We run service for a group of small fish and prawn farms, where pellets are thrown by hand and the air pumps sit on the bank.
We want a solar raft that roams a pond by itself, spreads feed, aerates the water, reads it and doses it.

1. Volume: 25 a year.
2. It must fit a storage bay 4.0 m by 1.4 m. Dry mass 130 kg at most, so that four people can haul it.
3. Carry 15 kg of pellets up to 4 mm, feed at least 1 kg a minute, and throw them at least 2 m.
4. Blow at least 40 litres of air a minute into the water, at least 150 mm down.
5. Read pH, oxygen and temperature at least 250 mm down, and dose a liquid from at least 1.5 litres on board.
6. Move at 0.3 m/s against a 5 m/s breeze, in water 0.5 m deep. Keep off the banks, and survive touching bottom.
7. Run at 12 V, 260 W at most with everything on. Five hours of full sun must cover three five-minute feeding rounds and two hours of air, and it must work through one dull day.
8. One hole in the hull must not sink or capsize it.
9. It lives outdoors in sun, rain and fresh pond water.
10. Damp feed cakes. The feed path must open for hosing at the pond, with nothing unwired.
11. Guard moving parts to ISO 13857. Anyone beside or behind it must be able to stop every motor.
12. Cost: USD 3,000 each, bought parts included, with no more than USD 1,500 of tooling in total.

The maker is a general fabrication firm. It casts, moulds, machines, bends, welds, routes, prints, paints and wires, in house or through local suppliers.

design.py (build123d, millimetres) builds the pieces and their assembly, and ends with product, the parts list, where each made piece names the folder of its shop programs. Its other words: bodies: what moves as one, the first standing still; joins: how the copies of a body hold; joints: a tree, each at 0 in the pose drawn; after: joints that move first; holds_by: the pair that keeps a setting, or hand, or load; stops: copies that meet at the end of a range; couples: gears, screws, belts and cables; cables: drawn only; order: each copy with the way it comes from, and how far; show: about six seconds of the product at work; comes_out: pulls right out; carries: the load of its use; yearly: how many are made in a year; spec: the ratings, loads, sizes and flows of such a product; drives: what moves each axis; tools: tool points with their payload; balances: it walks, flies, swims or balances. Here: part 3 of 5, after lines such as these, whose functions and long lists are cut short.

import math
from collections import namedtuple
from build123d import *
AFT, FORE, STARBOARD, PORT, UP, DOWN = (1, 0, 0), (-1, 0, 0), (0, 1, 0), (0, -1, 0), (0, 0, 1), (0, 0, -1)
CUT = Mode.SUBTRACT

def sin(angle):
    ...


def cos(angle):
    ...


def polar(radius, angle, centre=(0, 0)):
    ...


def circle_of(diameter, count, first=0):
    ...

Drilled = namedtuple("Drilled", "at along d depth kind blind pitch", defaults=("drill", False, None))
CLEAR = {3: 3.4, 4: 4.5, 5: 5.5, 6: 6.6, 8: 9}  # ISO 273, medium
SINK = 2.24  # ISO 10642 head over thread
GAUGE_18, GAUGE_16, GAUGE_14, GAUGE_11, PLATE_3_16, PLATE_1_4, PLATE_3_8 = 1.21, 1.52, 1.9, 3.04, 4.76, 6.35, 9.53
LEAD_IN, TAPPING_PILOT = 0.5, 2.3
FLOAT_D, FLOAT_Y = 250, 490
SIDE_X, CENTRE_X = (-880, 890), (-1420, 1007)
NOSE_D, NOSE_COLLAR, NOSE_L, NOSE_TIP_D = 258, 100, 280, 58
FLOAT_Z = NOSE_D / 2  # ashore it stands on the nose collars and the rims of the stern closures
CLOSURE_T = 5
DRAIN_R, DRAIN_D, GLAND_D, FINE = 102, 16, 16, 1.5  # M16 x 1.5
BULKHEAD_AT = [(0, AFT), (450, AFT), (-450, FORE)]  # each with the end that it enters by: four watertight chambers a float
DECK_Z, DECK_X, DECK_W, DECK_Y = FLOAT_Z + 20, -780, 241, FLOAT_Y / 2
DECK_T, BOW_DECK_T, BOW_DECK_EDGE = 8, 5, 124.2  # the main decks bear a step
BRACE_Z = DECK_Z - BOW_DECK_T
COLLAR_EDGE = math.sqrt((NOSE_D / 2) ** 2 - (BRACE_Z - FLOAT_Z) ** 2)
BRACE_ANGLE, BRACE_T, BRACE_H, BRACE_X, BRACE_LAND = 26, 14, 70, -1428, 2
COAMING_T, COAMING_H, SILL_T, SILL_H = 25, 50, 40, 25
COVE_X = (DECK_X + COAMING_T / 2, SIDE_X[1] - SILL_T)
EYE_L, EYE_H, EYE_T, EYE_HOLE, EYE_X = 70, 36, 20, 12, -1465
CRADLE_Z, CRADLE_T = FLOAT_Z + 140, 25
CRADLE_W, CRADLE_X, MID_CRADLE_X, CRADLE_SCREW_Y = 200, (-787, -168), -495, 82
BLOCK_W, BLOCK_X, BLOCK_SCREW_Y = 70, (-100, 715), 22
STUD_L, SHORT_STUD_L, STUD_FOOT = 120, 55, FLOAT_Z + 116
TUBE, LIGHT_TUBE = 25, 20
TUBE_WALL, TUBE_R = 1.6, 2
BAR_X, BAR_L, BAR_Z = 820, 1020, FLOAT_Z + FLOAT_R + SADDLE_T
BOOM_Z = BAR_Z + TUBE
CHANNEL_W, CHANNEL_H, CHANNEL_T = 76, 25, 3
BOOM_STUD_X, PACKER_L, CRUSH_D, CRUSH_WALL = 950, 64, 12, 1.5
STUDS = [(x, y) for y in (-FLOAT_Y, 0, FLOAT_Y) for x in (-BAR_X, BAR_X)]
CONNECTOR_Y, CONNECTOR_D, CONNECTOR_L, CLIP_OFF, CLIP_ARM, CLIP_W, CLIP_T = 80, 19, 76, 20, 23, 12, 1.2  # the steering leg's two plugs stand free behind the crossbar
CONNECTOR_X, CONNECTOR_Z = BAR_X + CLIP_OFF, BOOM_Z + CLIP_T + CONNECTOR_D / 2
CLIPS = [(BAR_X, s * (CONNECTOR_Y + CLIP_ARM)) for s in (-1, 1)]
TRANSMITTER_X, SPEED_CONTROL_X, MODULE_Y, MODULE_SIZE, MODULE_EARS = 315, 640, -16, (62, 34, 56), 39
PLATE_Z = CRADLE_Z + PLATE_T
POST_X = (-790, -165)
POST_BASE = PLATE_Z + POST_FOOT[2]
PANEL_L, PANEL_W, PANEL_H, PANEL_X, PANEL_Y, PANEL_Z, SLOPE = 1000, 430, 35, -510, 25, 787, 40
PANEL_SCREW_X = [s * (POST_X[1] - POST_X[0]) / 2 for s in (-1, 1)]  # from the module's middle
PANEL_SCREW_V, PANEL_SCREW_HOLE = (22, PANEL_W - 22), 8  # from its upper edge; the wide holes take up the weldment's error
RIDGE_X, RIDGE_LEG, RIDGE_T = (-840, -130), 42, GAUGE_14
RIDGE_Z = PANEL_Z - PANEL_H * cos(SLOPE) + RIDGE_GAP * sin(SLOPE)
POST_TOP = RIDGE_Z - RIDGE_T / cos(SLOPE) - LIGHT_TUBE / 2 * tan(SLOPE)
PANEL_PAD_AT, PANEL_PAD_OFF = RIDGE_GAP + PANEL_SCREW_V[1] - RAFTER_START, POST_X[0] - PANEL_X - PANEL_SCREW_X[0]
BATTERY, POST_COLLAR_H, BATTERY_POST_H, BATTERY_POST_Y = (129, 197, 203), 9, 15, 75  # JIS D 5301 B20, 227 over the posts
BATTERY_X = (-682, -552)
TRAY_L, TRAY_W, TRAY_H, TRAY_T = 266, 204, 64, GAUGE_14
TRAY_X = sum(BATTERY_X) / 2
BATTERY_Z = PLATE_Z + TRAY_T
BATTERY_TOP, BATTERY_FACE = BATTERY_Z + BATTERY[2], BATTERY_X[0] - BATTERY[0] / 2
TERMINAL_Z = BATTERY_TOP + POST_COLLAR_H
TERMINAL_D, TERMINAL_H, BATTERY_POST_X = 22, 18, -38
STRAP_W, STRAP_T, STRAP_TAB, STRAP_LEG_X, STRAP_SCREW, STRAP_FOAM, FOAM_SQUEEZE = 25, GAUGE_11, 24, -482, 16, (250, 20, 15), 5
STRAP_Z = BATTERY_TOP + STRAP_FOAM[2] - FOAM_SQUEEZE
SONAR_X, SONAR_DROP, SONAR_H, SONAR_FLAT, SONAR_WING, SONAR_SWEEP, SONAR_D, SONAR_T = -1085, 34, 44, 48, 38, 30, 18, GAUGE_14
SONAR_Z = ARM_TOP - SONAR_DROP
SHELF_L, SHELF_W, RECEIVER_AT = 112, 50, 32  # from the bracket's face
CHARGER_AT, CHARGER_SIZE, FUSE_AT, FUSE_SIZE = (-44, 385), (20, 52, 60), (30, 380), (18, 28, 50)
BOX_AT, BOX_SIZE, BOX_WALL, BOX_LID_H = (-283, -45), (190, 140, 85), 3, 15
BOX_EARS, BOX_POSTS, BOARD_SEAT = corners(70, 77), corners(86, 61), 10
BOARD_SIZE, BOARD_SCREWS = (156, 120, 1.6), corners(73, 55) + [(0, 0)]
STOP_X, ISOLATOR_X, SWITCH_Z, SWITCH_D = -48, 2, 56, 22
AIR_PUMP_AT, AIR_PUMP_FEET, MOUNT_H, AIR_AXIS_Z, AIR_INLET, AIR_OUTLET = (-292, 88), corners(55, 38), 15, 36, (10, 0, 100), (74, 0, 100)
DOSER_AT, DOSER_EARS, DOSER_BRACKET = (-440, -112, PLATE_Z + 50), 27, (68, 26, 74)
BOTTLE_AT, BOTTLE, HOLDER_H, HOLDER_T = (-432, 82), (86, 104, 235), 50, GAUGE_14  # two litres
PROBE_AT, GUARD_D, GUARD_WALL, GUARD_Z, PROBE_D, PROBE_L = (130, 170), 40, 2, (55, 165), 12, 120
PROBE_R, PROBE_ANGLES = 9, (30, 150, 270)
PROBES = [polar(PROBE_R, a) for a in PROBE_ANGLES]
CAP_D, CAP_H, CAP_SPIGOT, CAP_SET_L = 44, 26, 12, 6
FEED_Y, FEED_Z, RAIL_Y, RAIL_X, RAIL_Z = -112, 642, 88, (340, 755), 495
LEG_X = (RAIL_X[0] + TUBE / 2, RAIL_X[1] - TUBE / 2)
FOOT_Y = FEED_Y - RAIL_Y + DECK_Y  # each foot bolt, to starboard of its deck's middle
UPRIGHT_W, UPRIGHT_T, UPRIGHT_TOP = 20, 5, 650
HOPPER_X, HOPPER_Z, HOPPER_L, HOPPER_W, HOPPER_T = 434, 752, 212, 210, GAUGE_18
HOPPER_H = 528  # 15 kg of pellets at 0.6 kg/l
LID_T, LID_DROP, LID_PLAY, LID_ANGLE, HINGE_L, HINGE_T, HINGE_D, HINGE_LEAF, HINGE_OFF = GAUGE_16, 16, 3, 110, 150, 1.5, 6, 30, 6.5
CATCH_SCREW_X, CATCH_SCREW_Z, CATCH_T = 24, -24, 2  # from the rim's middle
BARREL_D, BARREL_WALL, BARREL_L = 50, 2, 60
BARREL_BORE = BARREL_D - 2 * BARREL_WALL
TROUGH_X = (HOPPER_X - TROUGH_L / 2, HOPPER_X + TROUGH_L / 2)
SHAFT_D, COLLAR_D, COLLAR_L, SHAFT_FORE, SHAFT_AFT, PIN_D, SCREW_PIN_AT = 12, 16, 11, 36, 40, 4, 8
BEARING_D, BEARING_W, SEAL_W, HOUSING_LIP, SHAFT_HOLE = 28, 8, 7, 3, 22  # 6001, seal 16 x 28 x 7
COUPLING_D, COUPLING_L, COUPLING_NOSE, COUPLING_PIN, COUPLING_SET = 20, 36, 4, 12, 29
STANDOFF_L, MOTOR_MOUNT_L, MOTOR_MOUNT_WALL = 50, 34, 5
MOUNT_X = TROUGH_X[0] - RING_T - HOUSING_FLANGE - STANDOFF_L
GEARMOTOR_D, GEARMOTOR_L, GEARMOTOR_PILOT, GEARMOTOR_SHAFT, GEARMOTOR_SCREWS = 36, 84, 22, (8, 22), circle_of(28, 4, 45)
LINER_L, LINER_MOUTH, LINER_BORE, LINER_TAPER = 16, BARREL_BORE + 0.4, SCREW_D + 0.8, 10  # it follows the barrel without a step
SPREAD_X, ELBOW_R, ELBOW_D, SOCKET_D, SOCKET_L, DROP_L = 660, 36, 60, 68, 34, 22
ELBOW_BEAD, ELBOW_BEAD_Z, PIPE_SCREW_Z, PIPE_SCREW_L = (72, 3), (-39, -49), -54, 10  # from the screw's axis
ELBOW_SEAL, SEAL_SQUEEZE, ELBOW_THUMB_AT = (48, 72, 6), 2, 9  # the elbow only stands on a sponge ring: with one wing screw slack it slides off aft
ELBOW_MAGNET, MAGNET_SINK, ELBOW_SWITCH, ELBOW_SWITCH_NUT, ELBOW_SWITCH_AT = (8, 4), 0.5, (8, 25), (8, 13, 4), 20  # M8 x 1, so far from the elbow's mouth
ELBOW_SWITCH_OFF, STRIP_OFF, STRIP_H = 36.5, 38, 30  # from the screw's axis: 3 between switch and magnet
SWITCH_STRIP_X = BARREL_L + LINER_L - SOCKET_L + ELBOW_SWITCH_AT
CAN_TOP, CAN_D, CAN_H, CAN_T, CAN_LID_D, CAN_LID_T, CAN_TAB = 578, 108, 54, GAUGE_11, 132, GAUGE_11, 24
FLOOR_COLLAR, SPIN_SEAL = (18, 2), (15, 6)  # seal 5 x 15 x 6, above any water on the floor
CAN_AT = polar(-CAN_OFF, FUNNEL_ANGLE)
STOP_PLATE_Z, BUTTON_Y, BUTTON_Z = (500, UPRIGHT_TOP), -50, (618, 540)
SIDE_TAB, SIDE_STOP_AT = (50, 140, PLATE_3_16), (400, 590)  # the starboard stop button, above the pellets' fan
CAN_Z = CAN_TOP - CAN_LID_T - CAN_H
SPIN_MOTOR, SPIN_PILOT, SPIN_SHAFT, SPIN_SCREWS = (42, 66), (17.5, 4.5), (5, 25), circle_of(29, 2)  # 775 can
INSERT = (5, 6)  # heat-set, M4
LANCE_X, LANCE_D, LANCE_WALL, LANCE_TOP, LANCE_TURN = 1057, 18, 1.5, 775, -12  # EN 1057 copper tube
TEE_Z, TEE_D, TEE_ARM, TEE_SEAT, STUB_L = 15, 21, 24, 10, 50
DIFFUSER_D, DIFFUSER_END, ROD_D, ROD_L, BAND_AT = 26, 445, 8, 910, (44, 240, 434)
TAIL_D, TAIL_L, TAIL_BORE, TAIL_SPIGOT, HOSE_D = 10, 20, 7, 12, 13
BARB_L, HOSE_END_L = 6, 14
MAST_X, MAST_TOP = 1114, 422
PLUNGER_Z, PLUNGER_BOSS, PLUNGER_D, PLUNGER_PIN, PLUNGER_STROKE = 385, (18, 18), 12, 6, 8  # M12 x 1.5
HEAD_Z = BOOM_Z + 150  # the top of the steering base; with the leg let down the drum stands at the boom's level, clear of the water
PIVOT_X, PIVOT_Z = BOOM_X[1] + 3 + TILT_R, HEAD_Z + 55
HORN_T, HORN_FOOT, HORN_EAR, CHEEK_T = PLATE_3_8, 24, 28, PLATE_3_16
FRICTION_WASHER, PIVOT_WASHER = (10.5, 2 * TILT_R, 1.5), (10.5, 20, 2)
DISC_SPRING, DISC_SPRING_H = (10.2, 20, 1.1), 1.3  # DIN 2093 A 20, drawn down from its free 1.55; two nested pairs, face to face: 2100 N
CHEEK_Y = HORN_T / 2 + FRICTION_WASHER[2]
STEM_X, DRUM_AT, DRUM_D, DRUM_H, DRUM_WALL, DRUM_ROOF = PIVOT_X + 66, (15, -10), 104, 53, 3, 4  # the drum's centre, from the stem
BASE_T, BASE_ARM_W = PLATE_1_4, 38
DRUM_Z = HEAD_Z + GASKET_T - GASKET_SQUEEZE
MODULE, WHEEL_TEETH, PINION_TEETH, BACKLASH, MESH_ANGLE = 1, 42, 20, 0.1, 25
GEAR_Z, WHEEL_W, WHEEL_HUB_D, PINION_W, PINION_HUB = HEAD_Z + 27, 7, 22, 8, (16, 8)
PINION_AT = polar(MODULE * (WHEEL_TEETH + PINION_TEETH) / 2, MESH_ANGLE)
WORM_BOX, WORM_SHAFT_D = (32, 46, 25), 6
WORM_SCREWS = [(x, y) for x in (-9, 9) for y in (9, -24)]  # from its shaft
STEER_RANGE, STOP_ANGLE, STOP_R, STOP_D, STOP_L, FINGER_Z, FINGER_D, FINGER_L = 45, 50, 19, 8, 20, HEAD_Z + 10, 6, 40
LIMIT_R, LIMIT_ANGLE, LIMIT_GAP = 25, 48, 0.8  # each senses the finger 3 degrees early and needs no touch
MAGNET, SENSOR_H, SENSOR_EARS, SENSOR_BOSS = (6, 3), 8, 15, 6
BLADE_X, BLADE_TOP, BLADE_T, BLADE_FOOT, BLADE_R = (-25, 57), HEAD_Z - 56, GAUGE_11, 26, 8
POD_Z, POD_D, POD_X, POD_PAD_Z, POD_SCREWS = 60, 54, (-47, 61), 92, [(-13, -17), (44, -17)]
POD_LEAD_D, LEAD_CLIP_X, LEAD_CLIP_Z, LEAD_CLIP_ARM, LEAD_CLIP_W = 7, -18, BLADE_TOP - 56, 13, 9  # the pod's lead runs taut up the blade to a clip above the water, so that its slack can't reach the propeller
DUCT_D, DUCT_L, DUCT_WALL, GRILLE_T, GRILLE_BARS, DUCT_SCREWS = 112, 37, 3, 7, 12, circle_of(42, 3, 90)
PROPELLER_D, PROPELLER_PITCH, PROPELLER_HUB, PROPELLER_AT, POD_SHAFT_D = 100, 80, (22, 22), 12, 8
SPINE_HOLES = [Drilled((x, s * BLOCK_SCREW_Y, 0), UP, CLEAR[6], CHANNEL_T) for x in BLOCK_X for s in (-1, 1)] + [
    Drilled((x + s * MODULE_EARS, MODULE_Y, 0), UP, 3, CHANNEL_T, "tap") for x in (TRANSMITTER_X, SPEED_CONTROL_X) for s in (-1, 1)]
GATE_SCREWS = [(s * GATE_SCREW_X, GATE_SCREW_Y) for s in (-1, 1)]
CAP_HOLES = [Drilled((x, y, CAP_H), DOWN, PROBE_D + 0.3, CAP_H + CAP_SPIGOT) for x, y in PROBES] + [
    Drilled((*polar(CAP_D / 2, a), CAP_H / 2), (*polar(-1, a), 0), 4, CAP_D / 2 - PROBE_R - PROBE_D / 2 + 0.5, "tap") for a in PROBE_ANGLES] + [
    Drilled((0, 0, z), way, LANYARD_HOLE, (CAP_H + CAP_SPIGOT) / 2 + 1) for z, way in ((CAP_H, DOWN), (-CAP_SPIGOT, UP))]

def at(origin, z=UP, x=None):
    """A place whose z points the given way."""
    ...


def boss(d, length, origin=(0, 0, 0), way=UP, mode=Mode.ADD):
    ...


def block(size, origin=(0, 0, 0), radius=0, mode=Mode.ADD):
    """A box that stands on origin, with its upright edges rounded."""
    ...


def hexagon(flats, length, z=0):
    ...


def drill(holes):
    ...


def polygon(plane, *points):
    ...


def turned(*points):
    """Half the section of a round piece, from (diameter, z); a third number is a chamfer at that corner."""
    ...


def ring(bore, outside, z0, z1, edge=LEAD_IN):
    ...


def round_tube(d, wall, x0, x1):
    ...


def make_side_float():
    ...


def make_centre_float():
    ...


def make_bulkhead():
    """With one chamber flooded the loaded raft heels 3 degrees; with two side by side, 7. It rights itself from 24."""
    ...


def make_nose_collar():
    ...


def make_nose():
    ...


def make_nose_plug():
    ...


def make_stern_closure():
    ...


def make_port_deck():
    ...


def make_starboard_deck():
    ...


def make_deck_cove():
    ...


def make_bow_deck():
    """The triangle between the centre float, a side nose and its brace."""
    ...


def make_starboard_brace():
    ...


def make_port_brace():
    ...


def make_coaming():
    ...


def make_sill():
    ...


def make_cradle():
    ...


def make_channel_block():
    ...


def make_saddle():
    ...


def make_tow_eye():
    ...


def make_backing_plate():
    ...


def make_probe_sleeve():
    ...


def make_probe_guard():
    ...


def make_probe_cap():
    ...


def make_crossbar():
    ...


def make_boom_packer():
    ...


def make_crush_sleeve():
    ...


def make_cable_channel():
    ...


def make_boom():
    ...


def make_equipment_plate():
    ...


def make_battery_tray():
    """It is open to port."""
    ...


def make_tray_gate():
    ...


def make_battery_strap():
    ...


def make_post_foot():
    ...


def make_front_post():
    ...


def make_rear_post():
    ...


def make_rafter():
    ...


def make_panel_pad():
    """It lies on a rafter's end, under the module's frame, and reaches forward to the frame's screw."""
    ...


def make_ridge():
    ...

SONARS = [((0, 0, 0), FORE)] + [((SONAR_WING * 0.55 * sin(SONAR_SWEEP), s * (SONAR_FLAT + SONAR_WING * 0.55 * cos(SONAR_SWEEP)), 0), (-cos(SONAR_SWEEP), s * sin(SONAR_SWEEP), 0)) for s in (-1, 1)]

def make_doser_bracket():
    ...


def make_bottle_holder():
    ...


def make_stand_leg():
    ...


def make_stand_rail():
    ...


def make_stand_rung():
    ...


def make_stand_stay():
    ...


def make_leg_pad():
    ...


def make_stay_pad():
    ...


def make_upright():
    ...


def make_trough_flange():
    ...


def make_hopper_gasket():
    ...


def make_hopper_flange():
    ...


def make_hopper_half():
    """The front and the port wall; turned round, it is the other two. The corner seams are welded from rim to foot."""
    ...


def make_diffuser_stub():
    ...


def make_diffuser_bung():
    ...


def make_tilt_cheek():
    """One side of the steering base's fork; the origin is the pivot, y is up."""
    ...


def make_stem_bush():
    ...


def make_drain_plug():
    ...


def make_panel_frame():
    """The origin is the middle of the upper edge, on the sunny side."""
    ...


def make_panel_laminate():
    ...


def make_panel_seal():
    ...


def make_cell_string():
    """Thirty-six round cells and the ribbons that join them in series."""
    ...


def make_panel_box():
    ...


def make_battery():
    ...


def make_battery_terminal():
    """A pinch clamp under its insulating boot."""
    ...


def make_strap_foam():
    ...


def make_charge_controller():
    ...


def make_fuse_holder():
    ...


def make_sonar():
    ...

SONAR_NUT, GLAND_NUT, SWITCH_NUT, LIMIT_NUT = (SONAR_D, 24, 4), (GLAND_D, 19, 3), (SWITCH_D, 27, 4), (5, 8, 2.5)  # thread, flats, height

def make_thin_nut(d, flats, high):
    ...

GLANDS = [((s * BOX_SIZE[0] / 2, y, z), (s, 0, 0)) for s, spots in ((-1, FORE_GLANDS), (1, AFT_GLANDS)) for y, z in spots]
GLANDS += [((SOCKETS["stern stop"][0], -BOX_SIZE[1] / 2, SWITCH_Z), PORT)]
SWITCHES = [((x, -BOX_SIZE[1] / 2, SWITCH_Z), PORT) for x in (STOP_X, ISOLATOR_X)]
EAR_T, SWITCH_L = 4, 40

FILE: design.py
def make_control_box():
    length, width, height = BOX_SIZE
    with BuildPart() as box:
        block(BOX_SIZE, radius=8)
        block((length - 2 * BOX_WALL, width - 2 * BOX_WALL, height), (0, 0, BOX_WALL), 5, CUT)
        for x, y in BOX_EARS:
            block((16, 16, EAR_T), (x, y - math.copysign(1.5, y), 0), 3)
            boss(CLEAR[4], EAR_T, (x, y, 0), mode=CUT)
        for x, y in BOX_POSTS:
            boss(13, height, (x, y, 0))
            boss(4, 12, (x, y, height), DOWN, CUT)
        for x, y in BOARD_SCREWS:
            boss(7, BOARD_SEAT, (x, y, 0))
            boss(3, 6, (x, y, BOARD_SEAT), DOWN, CUT)
        for d, places in ((GLAND_D, GLANDS), (SWITCH_D, SWITCHES)):
            for spot, way in places:
                boss(d + 0.3, BOX_WALL, spot, tuple(-Vector(way)), CUT)
    return box.part


def make_control_box_lid():
    length, width, _ = BOX_SIZE
    with BuildPart() as lid:
        block((length, width, BOX_LID_H), radius=8)
        chamfer(lid.edges().group_by(Axis.Z)[-1], 1.5)
        block((length - 2 * BOX_WALL, width - 2 * BOX_WALL, BOX_LID_H - BOX_WALL), radius=5, mode=CUT)
        for x, y in BOX_POSTS:
            boss(13, BOX_LID_H - BOX_WALL, (x, y, 0))
            boss(CLEAR[4], BOX_LID_H, (x, y, 0), mode=CUT)
    return lid.part


def make_stop_button():
    with BuildPart() as button:
        revolve(turned((0, -SWITCH_L), (20, -SWITCH_L), (20, -12), (SWITCH_D, -12), (SWITCH_D, 0), (30, 0), (30, 8, 1), (18, 8), (18, 14), (40, 14), (40, 26, 5), (0, 26)), Axis.Z)
    return button.part


def make_reset_button():
    with BuildPart() as button:
        revolve(turned((0, -SWITCH_L), (20, -SWITCH_L), (20, -12), (SWITCH_D, -12), (SWITCH_D, 0), (30, 0), (30, 8, 1), (22, 8), (22, 6), (0, 6)), Axis.Z)
    return button.part


def make_isolator():
    with BuildPart() as isolator:
        revolve(turned((0, -SWITCH_L), (20, -SWITCH_L), (20, -12), (SWITCH_D, -12), (SWITCH_D, 0), (34, 0), (34, 8, 2), (0, 8)), Axis.Z)
        block((9, 42, 16), (0, 0, 8), 4)
    return isolator.part


def make_channel_module():
    with BuildPart() as module:
        block(MODULE_SIZE, radius=4)
        chamfer(module.edges().group_by(Axis.Z)[-1], 1.5)
        block((2 * MODULE_EARS + 10, 14, 3), radius=4)
        with Locations((-MODULE_EARS, 0, 3), (MODULE_EARS, 0, 3)):
            Hole(CLEAR[3] / 2)
    return module.part


def make_connector():
    """Plug and socket, screwed together."""
    half = CONNECTOR_L / 2
    side = [(12, half, 1), (15, half - 10), (CONNECTOR_D, half - 12, 1), (CONNECTOR_D, 6), (CONNECTOR_D + 1.5, 6, 0.5)]
    with BuildPart() as connector:
        revolve(turned((0, half), *side, *((p[0], -p[1], *p[2:]) for p in side[::-1]), (0, -half)), Axis.Z)
    return connector.part


def p_clip(bore, arm, width, screw):
    """The origin is under its screw."""
    with BuildPart() as clip:
        block((width, arm + width / 2, 2 * CLIP_T), (0, arm / 2 - width / 4, 0))
        for d, mode in ((bore + 2 * CLIP_T, Mode.ADD), (bore, CUT)):
            boss(d, width, (-width / 2, arm, CLIP_T + bore / 2), AFT, mode)
        boss(CLEAR[screw], 2 * CLIP_T, mode=CUT)
    return clip.part


def make_connector_clip():
    return p_clip(CONNECTOR_D, CLIP_ARM, CLIP_W, 5)


def make_lead_clip():
    return p_clip(POD_LEAD_D, LEAD_CLIP_ARM, LEAD_CLIP_W, 4)


AIR_FAN_X = -76

def make_air_pump():
    with BuildPart() as pump:
        block((130, 90, 3), radius=6)
        boss(56, 102, (AIR_FAN_X - 6, 0, AIR_AXIS_Z), AFT)
        block((44, 60, 80), (42, 0, 0), 6)
        block((30, 30, 12), (-40, 0, 0))
        boss(58, 32, (42, 0, 80))
        for z in (86, 94, 106):
            boss(62, 2, (42, 0, z))
        boss(16, 12, AIR_OUTLET, FORE)
        boss(16, 12, AIR_INLET, AFT)
        boss(10, 9, AIR_INLET, AFT, CUT)
        boss(10, 9, AIR_OUTLET, FORE, CUT)
        boss(52, 10, (AIR_FAN_X - 3, 0, AIR_AXIS_Z), AFT, CUT)
        boss(8.1, 60, (AIR_FAN_X, 0, AIR_AXIS_Z), AFT, CUT)
        for y, z in circle_of(34, 10):
            boss(8, 4, (AIR_FAN_X - 6, y, AIR_AXIS_Z + z), AFT, CUT)
        for x, y in AIR_PUMP_FEET:
            boss(CLEAR[4], 3, (x, y, 0), mode=CUT)
    return pump.part


def make_air_pump_rotor():
    with BuildPart() as rotor:
        boss(8, 60)
        with BuildSketch(Plane.XY.offset(-2.8)):
            Circle(8)
            with PolarLocations(6, 7):
                Rectangle(18, 2, align=(Align.MIN, Align.CENTER))
        extrude(amount=8)
    return rotor.part


def make_rubber_mount():
    with BuildPart() as mount:
        revolve(turned((0, -6), (4, -6), (4, 0), (15, 0), (15, MOUNT_H), (4, MOUNT_H), (4, MOUNT_H - 6.5), (0, MOUNT_H - 6.5)), Axis.Z)
    return mount.part


VALVE_L = 46


def barb(tip):
    return (TAIL_D, tip - BARB_L), (TAIL_D + 1, tip - BARB_L), (TAIL_D - 1, tip)


def make_air_valve():
    with BuildPart() as valve:
        revolve(turned((6, -8), (10, -8), (10, 0), (14, 0), (14, 28), (TAIL_D, 28), *barb(VALVE_L), (6, VALVE_L)), Axis.Z)
        hexagon(17, 20)
        boss(6, VALVE_L, mode=CUT)
    return valve.part


def make_air_filter():
    with BuildPart() as cartridge:
        revolve(turned((6, -8), (10, -8), (10, 0), (14, 0), (14, 5), (30, 5, 2), (30, 32, 2), (6, 32)), Axis.Z)
    return cartridge.part


DOSER_NIPPLE, DOSER_MOTOR_L = (8, 30, 14), 45


def make_dosing_pump():
    with BuildPart() as pump:
        block((2 * DOSER_EARS + 10, 16, 3), radius=6)
        boss(44, 24)
        chamfer(pump.edges().sort_by(Axis.Z)[-1], 2)
        boss(28, DOSER_MOTOR_L, way=DOWN)
        for s in (-1, 1):
            boss(5, DOSER_NIPPLE[1], (s * DOSER_NIPPLE[0], 0, DOSER_NIPPLE[2]), STARBOARD)
            boss(CLEAR[3], 3, (s * DOSER_EARS, 0, 0), mode=CUT)
        boss(34, 16, (0, 0, 6), mode=CUT)
        boss(4.1, 30, (0, 0, -6), mode=CUT)
    return pump.part


def make_dosing_rotor():
    with BuildPart() as rotor:
        boss(4, 30, (0, 0, -6))
        boss(28, 2, (0, 0, 6.1))
        for x, y in circle_of(19, 3):
            boss(10, 14.8, (x, y, 7.1))
    return rotor.part


def make_bottle():
    length, width, height = BOTTLE
    with BuildPart() as bottle:
        block(BOTTLE, radius=12)
        fillet(bottle.edges().group_by(Axis.Z)[-1], 10)
        fillet(bottle.edges().group_by(Axis.Z)[0], 5)
        boss(42, 20, (0, 0, height))
        block((length - 3, width - 3, height - 12), (0, 0, 5), 11, CUT)
        boss(5, 30, (0, 0, height + 20), DOWN, CUT)
    return bottle.part


PROBE_HEAD = (15, 20)


def make_probe():
    with BuildPart() as probe:
        revolve(turned((0, -PROBE_L), (PROBE_D, -PROBE_L, 3), (PROBE_D, 0), (PROBE_HEAD[0], 0), (*PROBE_HEAD, 2), (0, PROBE_HEAD[1])), Axis.Z)
    return probe.part


KNUCKLE = HINGE_L / 5


def make_hinge_leaf():
    """The leaf on the hopper, with the pin; x is the hinge's axis."""
    with BuildPart() as leaf:
        block((HINGE_L, HINGE_T, HINGE_LEAF), (0, HINGE_T / 2 - HINGE_OFF, 1 - HINGE_LEAF))
        for k in (-2, 0, 2):
            block((KNUCKLE, HINGE_OFF, HINGE_T), (k * KNUCKLE, -HINGE_OFF / 2, 1 - HINGE_T))
            boss(HINGE_D - 0.4, KNUCKLE, ((k - 0.5) * KNUCKLE, 0, 0), AFT)
        boss(2.5, HINGE_L, (-HINGE_L / 2, 0, 0), AFT)
    return leaf.part


def make_hinge_flap():
    with BuildPart() as flap:
        block((HINGE_L, 12, HINGE_T), (0, 10, HINGE_D / 2 - HINGE_T))
        for k in (-1, 1):
            block((KNUCKLE - 0.4, 5, HINGE_T), (k * KNUCKLE, 2.5, HINGE_D / 2 - HINGE_T))
            boss(HINGE_D - 0.4, KNUCKLE - 0.4, ((k - 0.5) * KNUCKLE + 0.2, 0, 0), AFT)
        boss(2.6, HINGE_L, (-HINGE_L / 2, 0, 0), AFT, CUT)
    return flap.part


def make_lid_catch():
    """The origin is on the hopper's inner face, at the rim; slots let its poles be set against the lid."""
    foot = CATCH_SCREW_Z - 7
    with BuildPart() as catch:
        block((32, 12, -foot), (0, 6, foot), 1.5)
        block((2 * CATCH_SCREW_X + 14, CATCH_T, 14), (0, CATCH_T / 2, foot))
        with BuildSketch(Plane.XZ):
            with Locations((-CATCH_SCREW_X, CATCH_SCREW_Z), (CATCH_SCREW_X, CATCH_SCREW_Z)):
                SlotOverall(7, CLEAR[3], 90)
        extrude(amount=-CATCH_T, mode=CUT)
    return catch.part


def make_feed_motor():
    with BuildPart() as motor:
        revolve(turned((8.1, -2), (GEARMOTOR_PILOT, -2), (GEARMOTOR_PILOT, 0), (GEARMOTOR_D, 0), (GEARMOTOR_D, 32), (GEARMOTOR_D - 2, 32), (GEARMOTOR_D - 2, GEARMOTOR_L, 2), (0, GEARMOTOR_L), (0, 14), (8.1, 14)), Axis.Z)
        for x, y in GEARMOTOR_SCREWS:
            boss(3, 7, (x, y, 0), mode=CUT)
    return motor.part


def d_shaft(d, z0, z1, flat, f0, f1):
    """A motor's shaft, with a flat toward +y."""
    with BuildPart() as shaft:
        boss(d, z1 - z0, (0, 0, z0))
        block((d, d, f1 - f0), (0, flat + d / 2, f0), mode=CUT)
    return shaft.part


def make_feed_motor_shaft():
    d, length = GEARMOTOR_SHAFT
    return d_shaft(d, -length, 14, 3, -length, -6)


def make_standoff():
    with BuildPart() as standoff:
        hexagon(7, STANDOFF_L)
        boss(4, 11, way=DOWN)
        boss(4, 12, (0, 0, STANDOFF_L), DOWN, CUT)
    return standoff.part


def make_bearing_inner():
    with BuildPart() as inner:
        revolve(ring(SHAFT_D, 17.1, 0, BEARING_W, 0), Axis.Z)
    return inner.part


def make_bearing_outer():
    with BuildPart() as outer:
        revolve(turned((17.3, 0.3), (23, 0.3), (23, 0), (BEARING_D, 0, 0.3), (BEARING_D, BEARING_W, 0.3), (23, BEARING_W), (23, BEARING_W - 0.3), (17.3, BEARING_W - 0.3)), Axis.Z)
    return outer.part


def make_lip_seal():
    with BuildPart() as seal:
        revolve(turned((COLLAR_D, 0), (BEARING_D, 0), (BEARING_D, SEAL_W), (24, SEAL_W), (24, 2), (19, 2), (18, 4), (COLLAR_D, 4)), Axis.Z)
    return seal.part


ELBOW_MOUTH = TROUGH_X[1] + BARREL_L + LINER_L - SOCKET_L - SPREAD_X
ELBOW_FOOT = CAN_TOP + ELBOW_SEAL[2] - SEAL_SQUEEZE - FEED_Z
ELBOW_HOLES = [Drilled((ELBOW_MOUTH + ELBOW_THUMB_AT, SOCKET_D / 2, 0), PORT, 6, (SOCKET_D - BARREL_BORE) / 2, "tap"), Drilled((0, -SOCKET_D / 2, PIPE_SCREW_Z), STARBOARD, 4, (SOCKET_D - BARREL_BORE) / 2, "tap")]


def make_elbow():
    """The origin is where the two axes cross."""
    bore = BARREL_BORE
    with BuildPart() as elbow:
        with BuildSketch(Plane.YZ.offset(-ELBOW_R)):
            Circle(ELBOW_D / 2)
            Circle(bore / 2, mode=CUT)
        revolve(axis=Axis((-ELBOW_R, 0, -ELBOW_R), STARBOARD), revolution_arc=90)
        round_tube(ELBOW_D, (ELBOW_D - bore) / 2, ELBOW_MOUTH, -ELBOW_R)
        boss(SOCKET_D, SOCKET_L + 3, (ELBOW_MOUTH, 0, 0), AFT)
        boss(SOCKET_D, -ELBOW_R - ELBOW_FOOT, (0, 0, ELBOW_FOOT))
        for z in ELBOW_BEAD_Z:
            boss(*ELBOW_BEAD, (0, 0, z))
        boss(bore, SOCKET_L + 4, (ELBOW_MOUTH, 0, 0), AFT, CUT)
        boss(bore, -ELBOW_R - ELBOW_FOOT, (0, 0, ELBOW_FOOT), mode=CUT)
        boss(BARREL_D + 0.1, SOCKET_L, (ELBOW_MOUTH, 0, 0), AFT, CUT)
        boss(BARREL_D + 0.1, DROP_L, (0, 0, ELBOW_FOOT), mode=CUT)
        boss(ELBOW_MAGNET[0] + 0.1, ELBOW_MAGNET[1] + MAGNET_SINK, (ELBOW_MOUTH + ELBOW_SWITCH_AT, -SOCKET_D / 2, 0), STARBOARD, CUT)
        drill(ELBOW_HOLES)
    return elbow.part


def make_elbow_switch():
    with BuildPart() as switch:
        boss(*ELBOW_SWITCH, way=DOWN)
    return switch.part


def make_elbow_magnet():
    with BuildPart() as disc:
        boss(*ELBOW_MAGNET)
    return disc.part


def make_spreader_seal():
    (d, high), shaft = SPIN_SEAL, SPIN_SHAFT[0]
    with BuildPart() as seal:
        revolve(turned((shaft, high), (d, high), (d, 0), (d - 3, 0), (d - 3, high - 2), (shaft + 3, high - 2), (shaft + 2, high - 4), (shaft, high - 4)), Axis.Z)
    return seal.part


def make_spreader_motor():
    (d, length), (pilot, high) = SPIN_MOTOR, SPIN_PILOT
    with BuildPart() as motor:
        revolve(turned((0, -length), (d, -length, 2), (d, 0, 1), (pilot, 0), (pilot, high), (5.1, high), (5.1, -20), (0, -20)), Axis.Z)
        for x, y in SPIN_SCREWS:
            boss(4, 8, (x, y, 0), DOWN, CUT)
    return motor.part


def make_spreader_motor_shaft():
    d, length = SPIN_SHAFT
    return d_shaft(d, -20, length, 2, length - 12, length)


def make_tee():
    with BuildPart() as tee:
        boss(TEE_D, 2 * TEE_ARM, (0, -TEE_ARM, 0), STARBOARD)
        boss(TEE_D - 0.4, TEE_ARM)
        for way in (PORT, STARBOARD, UP):
            boss(LANCE_D - 2 * LANCE_WALL - 0.4 * (way == UP), TEE_ARM, way=way, mode=CUT)
            boss(LANCE_D + 0.1, TEE_ARM, Vector(way) * TEE_SEAT, way, CUT)
    return tee.part


def make_hose_tail():
    spigot = LANCE_D - 2 * LANCE_WALL - 0.1
    with BuildPart() as tail:
        revolve(turned((TAIL_BORE, -TAIL_SPIGOT), (spigot, -TAIL_SPIGOT, LEAD_IN), (spigot, 0), (LANCE_D, 0), (LANCE_D, 5, 1), (TAIL_D, 5), *barb(TAIL_L), (TAIL_BORE, TAIL_L)), Axis.Z)
    return tail.part


def make_hose_end():
    """As much of the air hose as lies on a tail; the rest is among the cables"""
    with BuildPart() as end:
        revolve(ring(TAIL_D - 0.2, HOSE_D, -HOSE_END_L, 0, 0), Axis.Z)
    return end.part


def make_hose_clip():
    with BuildPart() as clip:
        revolve(ring(HOSE_D - 0.4, HOSE_D + 0.8, 1 - HOSE_END_L, -1 - BARB_L, 0), Axis.Z)
        block((3, 5, HOSE_END_L - BARB_L - 2), (HOSE_D / 2 + 1.4, 0, 1 - HOSE_END_L), 1)
    return clip.part


def make_diffuser_hose():
    with BuildPart() as hose:
        round_tube(DIFFUSER_D, (DIFFUSER_D - LANCE_D) / 2 + 0.2, TEE_ARM + 1, DIFFUSER_END)
    return hose.part


ROD_OFF = (DIFFUSER_D + ROD_D) / 2


def band_outline(grow):
    big, small = DIFFUSER_D / 2 + grow, ROD_D / 2 + grow
    lean = math.degrees(math.acos((big - small) / ROD_OFF))
    with BuildSketch() as outline:
        with BuildLine():
            hose = CenterArc((0, 0), big, lean, 360 - 2 * lean)
            rod = CenterArc((ROD_OFF, 0), small, -lean, 2 * lean)
            Line(hose @ 1, rod @ 0)
            Line(rod @ 1, hose @ 0)
        make_face()
    return outline.sketch


def make_band():
    with BuildPart() as band:
        extrude(band_outline(0.7), 4, both=True)
        extrude(band_outline(0), 4, both=True, mode=CUT)
    return band.part


THUMB_L = 25


def make_thumb_screw():
    with BuildPart() as screw:
        boss(6, THUMB_L, way=DOWN)
        boss(11, 8)
        extrude(polygon(Plane.XZ, (-5, 1), (5, 1), (14, 10), (12, 15), (4, 8), (-4, 8), (-12, 15), (-14, 10)), 1.3, both=True)
    return screw.part


PLUNGER_L, PLUNGER_HEX = PLUNGER_BOSS[1] - 0.5, (14, 6)


def make_plunger():
    """The origin is under its hexagon."""
    with BuildPart() as body:
        boss(PLUNGER_D, PLUNGER_L, way=DOWN)
        hexagon(*PLUNGER_HEX)
        boss(PLUNGER_PIN + 0.1, PLUNGER_L + PLUNGER_HEX[1], (0, 0, -PLUNGER_L), mode=CUT)
        boss(PLUNGER_PIN + 2.1, PLUNGER_STROKE + 2, (0, 0, 2 - PLUNGER_L), mode=CUT)
    return body.part


def make_plunger_pin():
    d, tip, collar, knob = PLUNGER_PIN, -PLUNGER_L - PLUNGER_STROKE, 2 - PLUNGER_L, PLUNGER_HEX[1]
    with BuildPart() as pin:
        revolve(turned((0, tip), (d, tip, LEAD_IN), (d, collar), (d + 2, collar), (d + 2, collar + 2), (d, collar + 2), (d, knob), (13, knob), (13, knob + 9), (25, knob + 12), (25, knob + 18, 2), (0, knob + 18)), Axis.Z)
    return pin.part


WORM_CAN = (24.4, 31)


def make_steering_motor():
    width, length, height = WORM_BOX
    with BuildPart() as motor:
        block(WORM_BOX, (0, 15 - length / 2, 0), 3)
        boss(*WORM_CAN, (0, 15 - length, height / 2), PORT)
        boss(WORM_SHAFT_D + 0.1, 15, (0, 0, height), DOWN, CUT)
        for x, y in WORM_SCREWS:
            boss(3, 7, (x, y, 0), mode=CUT)
    return motor.part


def make_steering_motor_shaft():
    top = GEAR_Z - HEAD_Z + PINION_W + PINION_HUB[1]
    return d_shaft(WORM_SHAFT_D, WORM_BOX[2] - 15, top, 2.5, top - 12, top)


def make_angle_sensor():
    with BuildPart() as sensor:
        boss(20, SENSOR_H, way=DOWN)
        block((9, 2 * SENSOR_EARS + 9, 3), (0, 0, -3), 4)
        with Locations((0, -SENSOR_EARS), (0, SENSOR_EARS)):
            Hole(3.2 / 2)
    return sensor.part


LIMIT_L = 26


def make_limit_switch():
    with BuildPart() as switch:
        boss(5, LIMIT_L, way=DOWN)
    return switch.part


POD_GLAND = (-33, 0, 98)


def make_pod():
    nose, tail = POD_X
    with BuildPart() as pod:
        boss(POD_D, tail - nose, (nose, 0, POD_Z), AFT)
        fillet(pod.edges().filter_by(GeomType.CIRCLE).sort_by(Axis.X)[0], POD_D / 2 - 5)
        block((BLADE_X[1] - BLADE_X[0], 2 * BLADE_FOOT - 3, POD_PAD_Z - POD_Z - 8), (sum(BLADE_X) / 2, 0, POD_Z + 8), 6)
        boss(12, POD_GLAND[2] - POD_Z, POD_GLAND, DOWN)
        boss(POD_SHAFT_D + 0.1, 30, (tail, 0, POD_Z), FORE, CUT)
        for x, y in POD_SCREWS:
            boss(5, 12, (x, y, POD_PAD_Z), DOWN, CUT)
        for y, z in DUCT_SCREWS:
            boss(3, 8, (tail, y, POD_Z + z), FORE, CUT)
    return pod.part


SHEAR_PIN = (2, 16)


def make_pod_shaft():
    with BuildPart() as shaft:
        boss(POD_SHAFT_D, 30 + PROPELLER_AT + PROPELLER_HUB[1] + 11, (0, 0, -30 - PROPELLER_AT))
        boss(SHEAR_PIN[0], POD_SHAFT_D, (0, POD_SHAFT_D / 2, SHEAR_PIN[0] / 2), PORT, CUT)
    return shaft.part


def make_propeller():
    """Three right-handed blades: helical sheets, trimmed to a petal."""
    hub_d, hub_l = PROPELLER_HUB
    high, wedge = hub_l - 4, 10
    twist = 360 * high / PROPELLER_PITCH
    root = polygon(Plane.XY.offset(2), *(polar(r, a - twist / 2) for r, a in ((8, -wedge), (PROPELLER_D * 0.55, -wedge / 2), (PROPELLER_D * 0.55, wedge / 2), (8, wedge))))
    with BuildPart() as blade:
        add(Solid.extrude_linear_with_rotation(root.face(), (0, 0, 2), (0, 0, high), twist))
        with BuildSketch():
            with Locations((PROPELLER_D / 2 - 23, 0)):
                Ellipse(23, 16)
        extrude(amount=hub_l, mode=Mode.INTERSECT)
    with BuildPart() as propeller:
        boss(hub_d, hub_l)
        with PolarLocations(0, 3):
            add(blade.part)
        boss(POD_SHAFT_D + 0.1, hub_l, mode=CUT)
        block((SHEAR_PIN[0] + 0.1, SHEAR_PIN[1] + 1, SHEAR_PIN[0]), mode=CUT)
    return propeller.part


# ---------------------------------------------------------------- standard parts
FLATS = {3: 5.5, 4: 7, 5: 8, 6: 10, 8: 13, 10: 16}


def make_hex_bolt(d, length):
    with BuildPart() as bolt:
        hexagon(FLATS[d], {5: 3.5, 6: 4, 8: 5.3, 10: 6.4}[d])
        boss(d, length, way=DOWN)
    return bolt.part


def make_cap_screw(d, length):
    head, key = {3: (5.5, 2.5), 4: (7, 3), 5: (8.5, 4), 6: (10, 5)}[d]
    with BuildPart() as screw:
        revolve(turned((0, -length), (d, -length, d / 10), (d, 0), (head, 0), (head, d, d / 10), (0, d)), Axis.Z)
        with BuildSketch(Plane.XY.offset(d)):
            RegularPolygon(key / 2, 6, major_radius=False)
        extrude(amount=-0.55 * d, mode=CUT)
    return screw.part


def make_pan_screw(d, length):
    head, high = {2.9: (5.5, 2.4), 3: (5.6, 2.4), 4: (8, 3.1)}[d]
    with BuildPart() as screw:
        revolve(turned((0, -length), (d, -length, d / 10), (d, 0), (head, 0), (head, high, high / 2), (0, high)), Axis.Z)
        for size in ((d, d / 5, high), (d / 5, d, high)):
            block(size, (0, 0, high / 2), mode=CUT)
    return screw.part


def make_countersunk_screw(d, length):
    with BuildPart() as screw:
        revolve(turned((0, -length), (d, -length), (d, (1 - SINK) * d / 2), (SINK * d, 0), (0, 0)), Axis.Z)
    return screw.part


def make_rod(d, length):
    """Set screws and threaded rod: from z = 0 down."""
    with BuildPart() as rod:
        revolve(turned((0, -length), (d, -length, d / 10), (d, 0, d / 10), (0, 0)), Axis.Z)
    return rod.part


def make_dowel(d, length):
    with BuildPart() as dowel:
        revolve(turned((0, 0), (d, 0, d / 10), (d, length, d / 10), (0, length)), Axis.Z)
    return dowel.part


def make_spring_pin(d, length):
    with BuildPart() as pin:
        revolve(turned((0.6 * d, 0), (d, 0, d / 10), (d, length, d / 10), (0.6 * d, length)), Axis.Z)
    return pin.part


def make_o_ring(bore, cord):
    with BuildPart() as seal:
        Torus((bore + cord) / 2, cord / 2)
    return seal.part


def make_lock_nut(d):
    steel, high = {3: (2.4, 4), 4: (3.2, 5), 5: (4.7, 6.2), 6: (5.2, 7), 8: (6.8, 9.2), 10: (8.4, 11.4)}[d]
    with BuildPart() as nut:
        hexagon(FLATS[d], steel)
        boss(0.9 * FLATS[d], high)
        boss(d, high, mode=CUT)
    return nut.part


WASHER, PANEL_WASHER, TIE_WASHER, WIDE_WASHER, SEALING_WASHER = (8.4, 16, 1.6), (6.4, 12, 1.6), (5.3, 10, 1), (9, 28, 3), (3.2, 7, 0.5)


def make_washer(bore, outside, thickness):
    with BuildPart() as washer:
        revolve(ring(bore, outside, 0, thickness, 0), Axis.Z)
    return washer.part


def make_disc_spring():
    """As fitted; it stands on its outer edge."""
    (bore, outside, t), high = DISC_SPRING, DISC_SPRING_H
    with BuildPart() as spring:
        revolve(turned((outside, 0), (outside, t), (bore, high), (bore, high - t)), Axis.Z)
    return spring.part


GLAND_FLATS, GLAND_H, GLAND_BORE, GLAND_THREAD = 19, 25, 10, 8


def make_gland():
    d, flats, high, bore = GLAND_D, GLAND_FLATS, GLAND_H, GLAND_BORE
    with BuildPart() as gland:
        revolve(turned((0, -GLAND_THREAD), (d, -GLAND_THREAD), (d, 5.5), (flats + 1.5, 5.5), (flats + 1.5, high, 2.5), (0, high)), Axis.Z)
        hexagon(flats, 3.5)
        boss(bore, high + GLAND_THREAD, (0, 0, -GLAND_THREAD), mode=CUT)
    return gland.part


def make_insert():
    with BuildPart() as insert:
        revolve(ring(4, INSERT[0], -INSERT[1], 0, 0), Axis.Z)
    return insert.part


def make_magnet():
    with BuildPart() as magnet:
        boss(*MAGNET)
    return magnet.part


# ---------------------------------------------------------------- places
FLOATS = [(-FLOAT_Y, SIDE_X), (FLOAT_Y, SIDE_X), (0, CENTRE_X)]  # port, starboard, centre
CROWNS = STUDS + [(BOOM_STUD_X, 0)]
NUT_SEATS = [(x, y, BOOM_Z + CHANNEL_T * (x > 0 and y == 0)) for x, y in CROWNS]
PANELS = [Pos(PANEL_X, s * PANEL_Y, PANEL_Z) * Rot(0, 0, 90 + 90 * s) * Rot(SLOPE, 0, 0) for s in (-1, 1)]
RAFTERS = [at((x, s * LIGHT_TUBE / 2, POST_TOP - LIGHT_TUBE / 2 / cos(SLOPE)), (0, s * sin(SLOPE), cos(SLOPE)), (0, s * cos(SLOPE), -sin(SLOPE))) for x in POST_X for s in (-1, 1)]
FEET = [(x, s * DECK_Y + FOOT_Y) for s in (-1, 1) for x in LEG_X]
COVES = [Pos(sum(COVE_X) / 2, y, FLOAT_Z) * Rot(0, 0, turn) for y, turn in ((-FLOAT_Y, 0), (0, 180), (0, 0), (FLOAT_Y, 180))]  # from port to starboard
PANEL_SEATS = [[place * at((x, -v, -PANEL_H - RIDGE_T), DOWN) for place in PANELS for x in PANEL_SCREW_X] for v in PANEL_SCREW_V]  # under the ridge, and under the pads
BOX, AIR_PUMP, DOSER = Pos(*BOX_AT, PLATE_Z), Pos(*AIR_PUMP_AT, PLATE_Z + MOUNT_H), at(DOSER_AT, PORT)
SONAR_BRACKET = Pos(SONAR_X, 0, SONAR_Z)
BRACKET_SEATS = [SONAR_BRACKET * at(origin, way) for origin, way in SONARS + [((RECEIVER_AT, 0, SONAR_DROP + SONAR_T), UP)]]
STOP_PLATE = at((RAIL_X[1] + UPRIGHT_T, FEED_Y, 0), AFT)
SIDE_STOP = at((SIDE_STOP_AT[0], FEED_Y + RAIL_Y + TUBE / 2, SIDE_STOP_AT[1]), STARBOARD, FORE)
BUTTONS = [STOP_PLATE * Pos(BUTTON_Y, z, GAUGE_14) for z in BUTTON_Z] + [SIDE_STOP * Pos(0, 0, SIDE_TAB[2])]
ELBOW_SWITCH_SEAT = at((TROUGH_X[1] + SWITCH_STRIP_X, FEED_Y - ELBOW_SWITCH_OFF, FEED_Z), STARBOARD)
PLUNGER = at((MAST_X, -LIGHT_TUBE / 2 - PLUNGER_BOSS[1], PLUNGER_Z), PORT)
HOPPER, CAN, ELBOW = Pos(HOPPER_X, FEED_Y, HOPPER_Z), Pos(SPREAD_X + CAN_AT[0], FEED_Y + CAN_AT[1], CAN_Z), Pos(SPREAD_X, FEED_Y, FEED_Z)
HOPPER_ENDS = [HOPPER * Rot(0, 0, turn) for turn in (0, 180)]
LANCE, LEG = Pos(LANCE_X, 0, 0) * Rot(0, 0, LANCE_TURN), Pos(STEM_X, 0, 0)
PIVOT = at((PIVOT_X, 0, PIVOT_Z), PORT)
PIVOT_SEAT = PIVOT * at((0, 0, -CHEEK_Y - CHEEK_T), DOWN)  # outside the starboard cheek
PINION = LEG * Pos(*PINION_AT, 0) * Rot(0, 0, MESH_ANGLE * (1 + WHEEL_TEETH / PINION_TEETH) + 180 + 180 / PINION_TEETH)
PROPELLER = LEG * at((POD_X[1] + PROPELLER_AT, 0, POD_Z), AFT)
LEAD_CLIP = LEG * at((LEAD_CLIP_X, BLADE_T / 2, LEAD_CLIP_Z), STARBOARD, DOWN)
CATCH = HOPPER * Pos(0, HOPPER_T - HOPPER_W / 2, HOPPER_H)
HOSE_ENDS = [AIR_PUMP * at(AIR_OUTLET, AFT) * Pos(0, 0, VALVE_L), LANCE * Pos(0, 0, LANCE_TOP + TAIL_L)]
WORM_SEATS = [LEG * at((PINION_AT[0] + x, PINION_AT[1] + y, HEAD_Z - BASE_T), DOWN) for x, y in WORM_SCREWS]
SENSOR_Z = DRUM_Z + DRUM_H - DRUM_ROOF - SENSOR_BOSS
LIMIT_Z = FINGER_Z - FINGER_D / 2 - LIMIT_GAP
MOTOR_FACE = MOUNT_X - MOTOR_MOUNT_WALL


def forward(x):
    """On the feed screw's axis, with z forward and y up."""
    return at((x, FEED_Y, FEED_Z), FORE, PORT)


def aftward(x):
    return at((x, FEED_Y, FEED_Z), AFT, STARBOARD)


def mouth(hole, sunk=0):
    """The place of a screw or pin in that hole: z points out of it."""
    return at(Vector(hole.at) + Vector(hole.along) * sunk, tuple(-Vector(hole.along)))


def spot(place, *point):
    return tuple((place * Pos(*point)).position)


def way_of(place, way):
    return tuple(Vector(spot(place, *way)) - place.position)


if __name__ == "__main__":
    side_float, nose, nose_plug, closure, nose_collar, bulkhead, drain_plug = make_side_float(), make_nose(), make_nose_plug(), make_stern_closure(), make_nose_collar(), make_bulkhead(), make_drain_plug()
    bow_deck, coaming, sill, cradle, channel_block, saddle, backing = make_bow_deck(), make_coaming(), make_sill(), make_cradle(), make_channel_block(), make_saddle(), make_backing_plate()
    stud, washer, wide_washer, crossbar, rafter, panel_pad = make_rod(8, STUD_L), make_washer(*WASHER), make_washer(*WIDE_WASHER), make_crossbar(), make_rafter(), make_panel_pad()
    frame, laminate, cells, panel_box, battery = make_panel_frame(), make_panel_laminate(), make_cell_string(), make_panel_box(), make_battery()
    sonar, gland, module, rubber_mount, probe = make_sonar(), make_gland(), make_channel_module(), make_rubber_mount(), make_probe()
    leg, rail, rung, stay, leg_pad, stay_pad, upright, hopper_half = make_stand_leg(), make_stand_rail(), make_stand_rung(), make_stand_stay(), make_leg_pad(), make_stay_pad(), make_upright(), make_hopper_half()
    standoff, inner, outer, stub, hose, bung, band, bush, limit = make_standoff(), make_bearing_inner(), make_bearing_outer(), make_diffuser_stub(), make_diffuser_hose(), make_diffuser_bung(), make_band(), make_stem_bush(), make_limit_switch()
    nut = {d: make_lock_nut(d) for d in (3, 4, 5, 6, 8)}
    bolt = {size: make_hex_bolt(*size) for size in ((5, 16), (5, 20), (6, 16), (8, 20), (8, 30))}
    cap = {size: make_cap_screw(*size) for size in ((3, 10), (3, 12), (4, 8), (4, 12), (4, 20), (5, 12), (5, 35), (6, 12), (6, 16))}
    pan = {size: make_pan_screw(*size) for size in ((2.9, 9.5), (2.9, 16), (3, 6), (3, 8), (3, 10), (4, 10), (4, 25))}
    sunk_screw, cross_pin, stop_pin = make_countersunk_screw(4, 16), make_spring_pin(PIN_D, COUPLING_D), make_dowel(STOP_D, STOP_L)
    crush_sleeve, set_screw, panel_seal, sealing_washer = make_crush_sleeve(), make_rod(4, 8), make_panel_seal(), make_washer(*SEALING_WASHER)
    sonar_nut, gland_nut, switch_nut, limit_nut = (make_thin_nut(*size) for size in (SONAR_NUT, GLAND_NUT, SWITCH_NUT, LIMIT_NUT))
    cove, post_foot, terminal, connector, clip, hose_end, hose_clip = make_deck_cove(), make_post_foot(), make_battery_terminal(), make_connector(), make_connector_clip(), make_hose_end(), make_hose_clip()
    panel_washer, stop_button, thumb_screw, probe_set_screw = make_washer(*PANEL_WASHER), make_stop_button(), make_thumb_screw(), make_rod(4, CAP_SET_L)
    hopper_flange, trough_flange, hopper_gasket = make_hopper_flange(), make_trough_flange(), make_hopper_gasket()
    cheek, friction_washer, disc_spring = make_tilt_cheek(), make_washer(*FRICTION_WASHER), make_disc_spring()
    sides = (-1, 1)

    assembly = Compound(children=[
        Pos(0, 0, FLOAT_Z) * make_centre_float(),  # Centre float-1
        *[Pos(0, s * FLOAT_Y, FLOAT_Z) * side_float for s in sides],  # Side float
        *[Pos(x[0], y, FLOAT_Z) * nose_collar for y, x in FLOATS],  # Nose collar
        *[at((x[0] - NOSE_COLLAR, y, FLOAT_Z), FORE) * nose for y, x in FLOATS],  # Nose
        *[at((x[0] - NOSE_L, y, FLOAT_Z), FORE) * nose_plug for y, x in FLOATS[:2]],  # Side nose plug
        at((CENTRE_X[0] - NOSE_L, 0, FLOAT_Z), FORE) * nose_plug,  # Nose plug-1
        *[at((x[1] + CLOSURE_T, y, FLOAT_Z), FORE, DOWN) * closure for y, x in FLOATS],  # Stern closure
        *[at((x[1] + CLOSURE_T, y, FLOAT_Z - DRAIN_R), AFT) * drain_plug for y, x in FLOATS],  # Drain plug

        *[at((x, y, FLOAT_Z), FORE if end == AFT else AFT) * bulkhead for y, _ in FLOATS for x, end in BULKHEAD_AT],  # Bulkhead
        *[Pos(x, y, FLOAT_Z) * backing for x, y in CROWNS],  # Backing plate
        *[Pos(x, y, STUD_FOOT + STUD_L) * stud for x, y in STUDS],  # Stud
        Pos(BOOM_STUD_X, 0, STUD_FOOT + SHORT_STUD_L) * make_rod(8, SHORT_STUD_L),  # Boom stud-1
        Pos(0, -DECK_Y, DECK_Z - DECK_T / 2) * make_port_deck(),  # Port deck-1
        Pos(0, DECK_Y, DECK_Z - DECK_T / 2) * make_starboard_deck(),  # Starboard deck-1
        *[place * cove for place in COVES],  # Deck cove
        at((0, 0, DECK_Z), DOWN) * bow_deck,  # Bow deck-1
        at((0, 0, BRACE_Z)) * bow_deck,  # Bow deck-2
        at((BRACE_X, -COLLAR_EDGE, BRACE_Z), (-sin(BRACE_ANGLE), -cos(BRACE_ANGLE), 0), (cos(BRACE_ANGLE), -sin(BRACE_ANGLE), 0)) * make_port_brace(),  # Port brace-1
        at((BRACE_X, COLLAR_EDGE, BRACE_Z), (sin(BRACE_ANGLE), -cos(BRACE_ANGLE), 0), (cos(BRACE_ANGLE), sin(BRACE_ANGLE), 0)) * make_starboard_brace(),  # Starboard brace-1
        *[at((DECK_X - COAMING_T / 2, s * DECK_Y, DECK_Z), AFT) * coaming for s in sides],  # Coaming
        *[at((SIDE_X[1] - SILL_T, s * DECK_Y, DECK_Z), AFT) * sill for s in sides],  # Sill
        *[at((x - CRADLE_T / 2, 0, FLOAT_Z), AFT) * cradle for x in (*CRADLE_X, MID_CRADLE_X)],  # Cradle
        *[at((x - CRADLE_T / 2, 0, FLOAT_Z), AFT) * channel_block for x in BLOCK_X],  # Channel block
        at((EYE_X, EYE_T / 2, FLOAT_Z + NOSE_D / 2), PORT) * make_tow_eye(),  # Tow eye-1
        Pos(*PROBE_AT, DECK_Z) * make_probe_sleeve(),  # Probe sleeve-1
        at((*PROBE_AT, GUARD_Z[0]), FORE, UP) * make_probe_guard(),  # Probe guard-1
        Pos(*PROBE_AT, GUARD_Z[1]) * make_probe_cap(),  # Probe cap-1
        *[Pos(PROBE_AT[0] + x, PROBE_AT[1] + y, GUARD_Z[1] + CAP_H) * probe for x, y in PROBES[:1]],  # pH probe
        *[Pos(PROBE_AT[0] + x, PROBE_AT[1] + y, GUARD_Z[1] + CAP_H) * probe for x, y in PROBES[1:2]],  # Oxygen probe
        *[Pos(PROBE_AT[0] + x, PROBE_AT[1] + y, GUARD_Z[1] + CAP_H) * probe for x, y in PROBES[2:]],  # Temperature probe
        *[Pos(*PROBE_AT, GUARD_Z[1]) * mouth(hole, CAP_D / 2 - PROBE_R - PROBE_D / 2 - CAP_SET_L) * probe_set_screw for hole in CAP_HOLES[3:6]],  # Probe set screw

        *[at((x, y, FLOAT_Z), AFT) * saddle for x, y in CROWNS],  # Saddle
        *[at((s * BAR_X, 0, BAR_Z + TUBE / 2), UP, STARBOARD) * crossbar for s in sides],  # Crossbar
        at((BOOM_STUD_X, 0, BAR_Z + TUBE / 2), UP, STARBOARD) * make_boom_packer(),  # Boom packer-1
        *[at((x, y, BAR_Z + TUBE_WALL), FORE, UP) * crush_sleeve for x, y in CROWNS],  # Crush sleeve
        Pos(0, 0, BOOM_Z) * make_boom(),  # Boom-1
        at((CONNECTOR_X, -CONNECTOR_Y, CONNECTOR_Z), AFT) * connector,  # Steering connector-1
        at((CONNECTOR_X, CONNECTOR_Y, CONNECTOR_Z), AFT) * connector,  # Pod connector-1
        *[at((x, y, BOOM_Z), UP, (-s, 0, 0)) * clip for s, (x, y) in zip(sides, CLIPS)],  # Connector clip
        *[Pos(x, y, BOOM_Z + 2 * CLIP_T) * cap[5, 35] for x, y in CLIPS],  # Clip screw
        *[at((x, y, BAR_Z), DOWN) * nut[5] for x, y in CLIPS],  # Clip nut
        *[Pos(seat) * washer for seat in NUT_SEATS],  # Stud washer
        *[Pos(x, y, z + WASHER[2]) * nut[8] for x, y, z in NUT_SEATS],  # Stud nut
        Pos(0, 0, CRADLE_Z) * make_cable_channel(),  # Cable channel-1
        *[Pos(*hole.at[:2], CRADLE_Z + CHANNEL_T) * cap[6, 16] for hole in SPINE_HOLES[:4]],  # Channel screw
        Pos(TRANSMITTER_X, MODULE_Y, CRADLE_Z + CHANNEL_T) * module,  # Probe transmitter-1
        Pos(SPEED_CONTROL_X, MODULE_Y, CRADLE_Z + CHANNEL_T) * module,  # Speed control-1
        *[Pos(*hole.at[:2], CRADLE_Z + CHANNEL_T + 3) * pan[3, 6] for hole in SPINE_HOLES[4:]],  # Module screw

        Pos(0, 0, CRADLE_Z) * make_equipment_plate(),  # Equipment plate-1
        *[Pos(x, s * CRADLE_SCREW_Y, POST_BASE) * bolt[8, 30] for x in CRADLE_X for s in sides],  # Cradle bolt
        Pos(TRAY_X, 0, PLATE_Z) * make_battery_tray(),  # Battery tray-1
        Pos(TRAY_X, 0, PLATE_Z) * make_tray_gate(),  # Tray gate-1
        *[Pos(TRAY_X + x, y, PLATE_Z + TRAY_T) * cap[4, 8] for x, y in GATE_SCREWS],  # Gate screw
        *[Pos(x, 0, PLATE_Z) * post_foot for x in CRADLE_X],  # Post foot
        at((POST_X[0], 0, POST_BASE), FORE, UP) * make_front_post(),  # Front post-1
        at((POST_X[1], 0, POST_BASE), FORE, UP) * make_rear_post(),  # Rear post-1
        *[place * rafter for place in RAFTERS],  # Rafter
        Pos(0, 0, RIDGE_Z) * make_ridge(),  # Ridge-1
        Pos(*DOSER_AT[:2], PLATE_Z) * make_doser_bracket(),  # Doser bracket-1
        Pos(*BOTTLE_AT, PLATE_Z) * make_bottle_holder(),  # Bottle holder-1
        *[at(spot(place, PANEL_PAD_AT, 0, LIGHT_TUBE / 2), way_of(place, UP), FORE) * panel_pad for place in RAFTERS],  # Panel pad
        *[place * frame for place in PANELS],  # Panel frame
        *[place * laminate for place in PANELS],  # Panel laminate
        *[place * panel_seal for place in PANELS],  # Panel seal
        *[place * cells for place in PANELS],  # Panel cells
        *[place * panel_box for place in PANELS],  # Panel junction box
        *[seat * panel_washer for seats in PANEL_SEATS for seat in seats],  # Panel washer
        *[seat * Pos(0, 0, PANEL_WASHER[2]) * cap[6, 12] for seat in PANEL_SEATS[0]],  # Panel screw
        *[seat * Pos(0, 0, PANEL_WASHER[2]) * cap[6, 12] for seat in PANEL_SEATS[1]],  # Pad screw
        Pos(BATTERY_X[0], 0, BATTERY_Z) * battery,  # Front battery-1
        Pos(BATTERY_X[1], 0, BATTERY_Z) * battery,  # Rear battery-1
        *[at((x + BATTERY_POST_X, -BATTERY_POST_Y, TERMINAL_Z), UP, FORE) * terminal for x in BATTERY_X],  # Plus terminal
        *[Pos(x + BATTERY_POST_X, BATTERY_POST_Y, TERMINAL_Z) * terminal for x in BATTERY_X],  # Minus terminal
        Pos(TRAY_X, 0, STRAP_Z - STRAP_FOAM[2]) * make_strap_foam(),  # Strap foam-1
        Pos(0, 0, PLATE_Z) * make_battery_strap(),  # Battery strap-1
        Pos(STRAP_LEG_X + STRAP_SCREW, 0, PLATE_Z + STRAP_T) * cap[4, 8],  # Strap screw-1
        at((BATTERY_FACE + 1.5, *CHARGER_AT), FORE, UP) * make_charge_controller(),  # Charge controller-1
        at((BATTERY_FACE + 1.5, *FUSE_AT), FORE, UP) * make_fuse_holder(),  # Main fuse-1
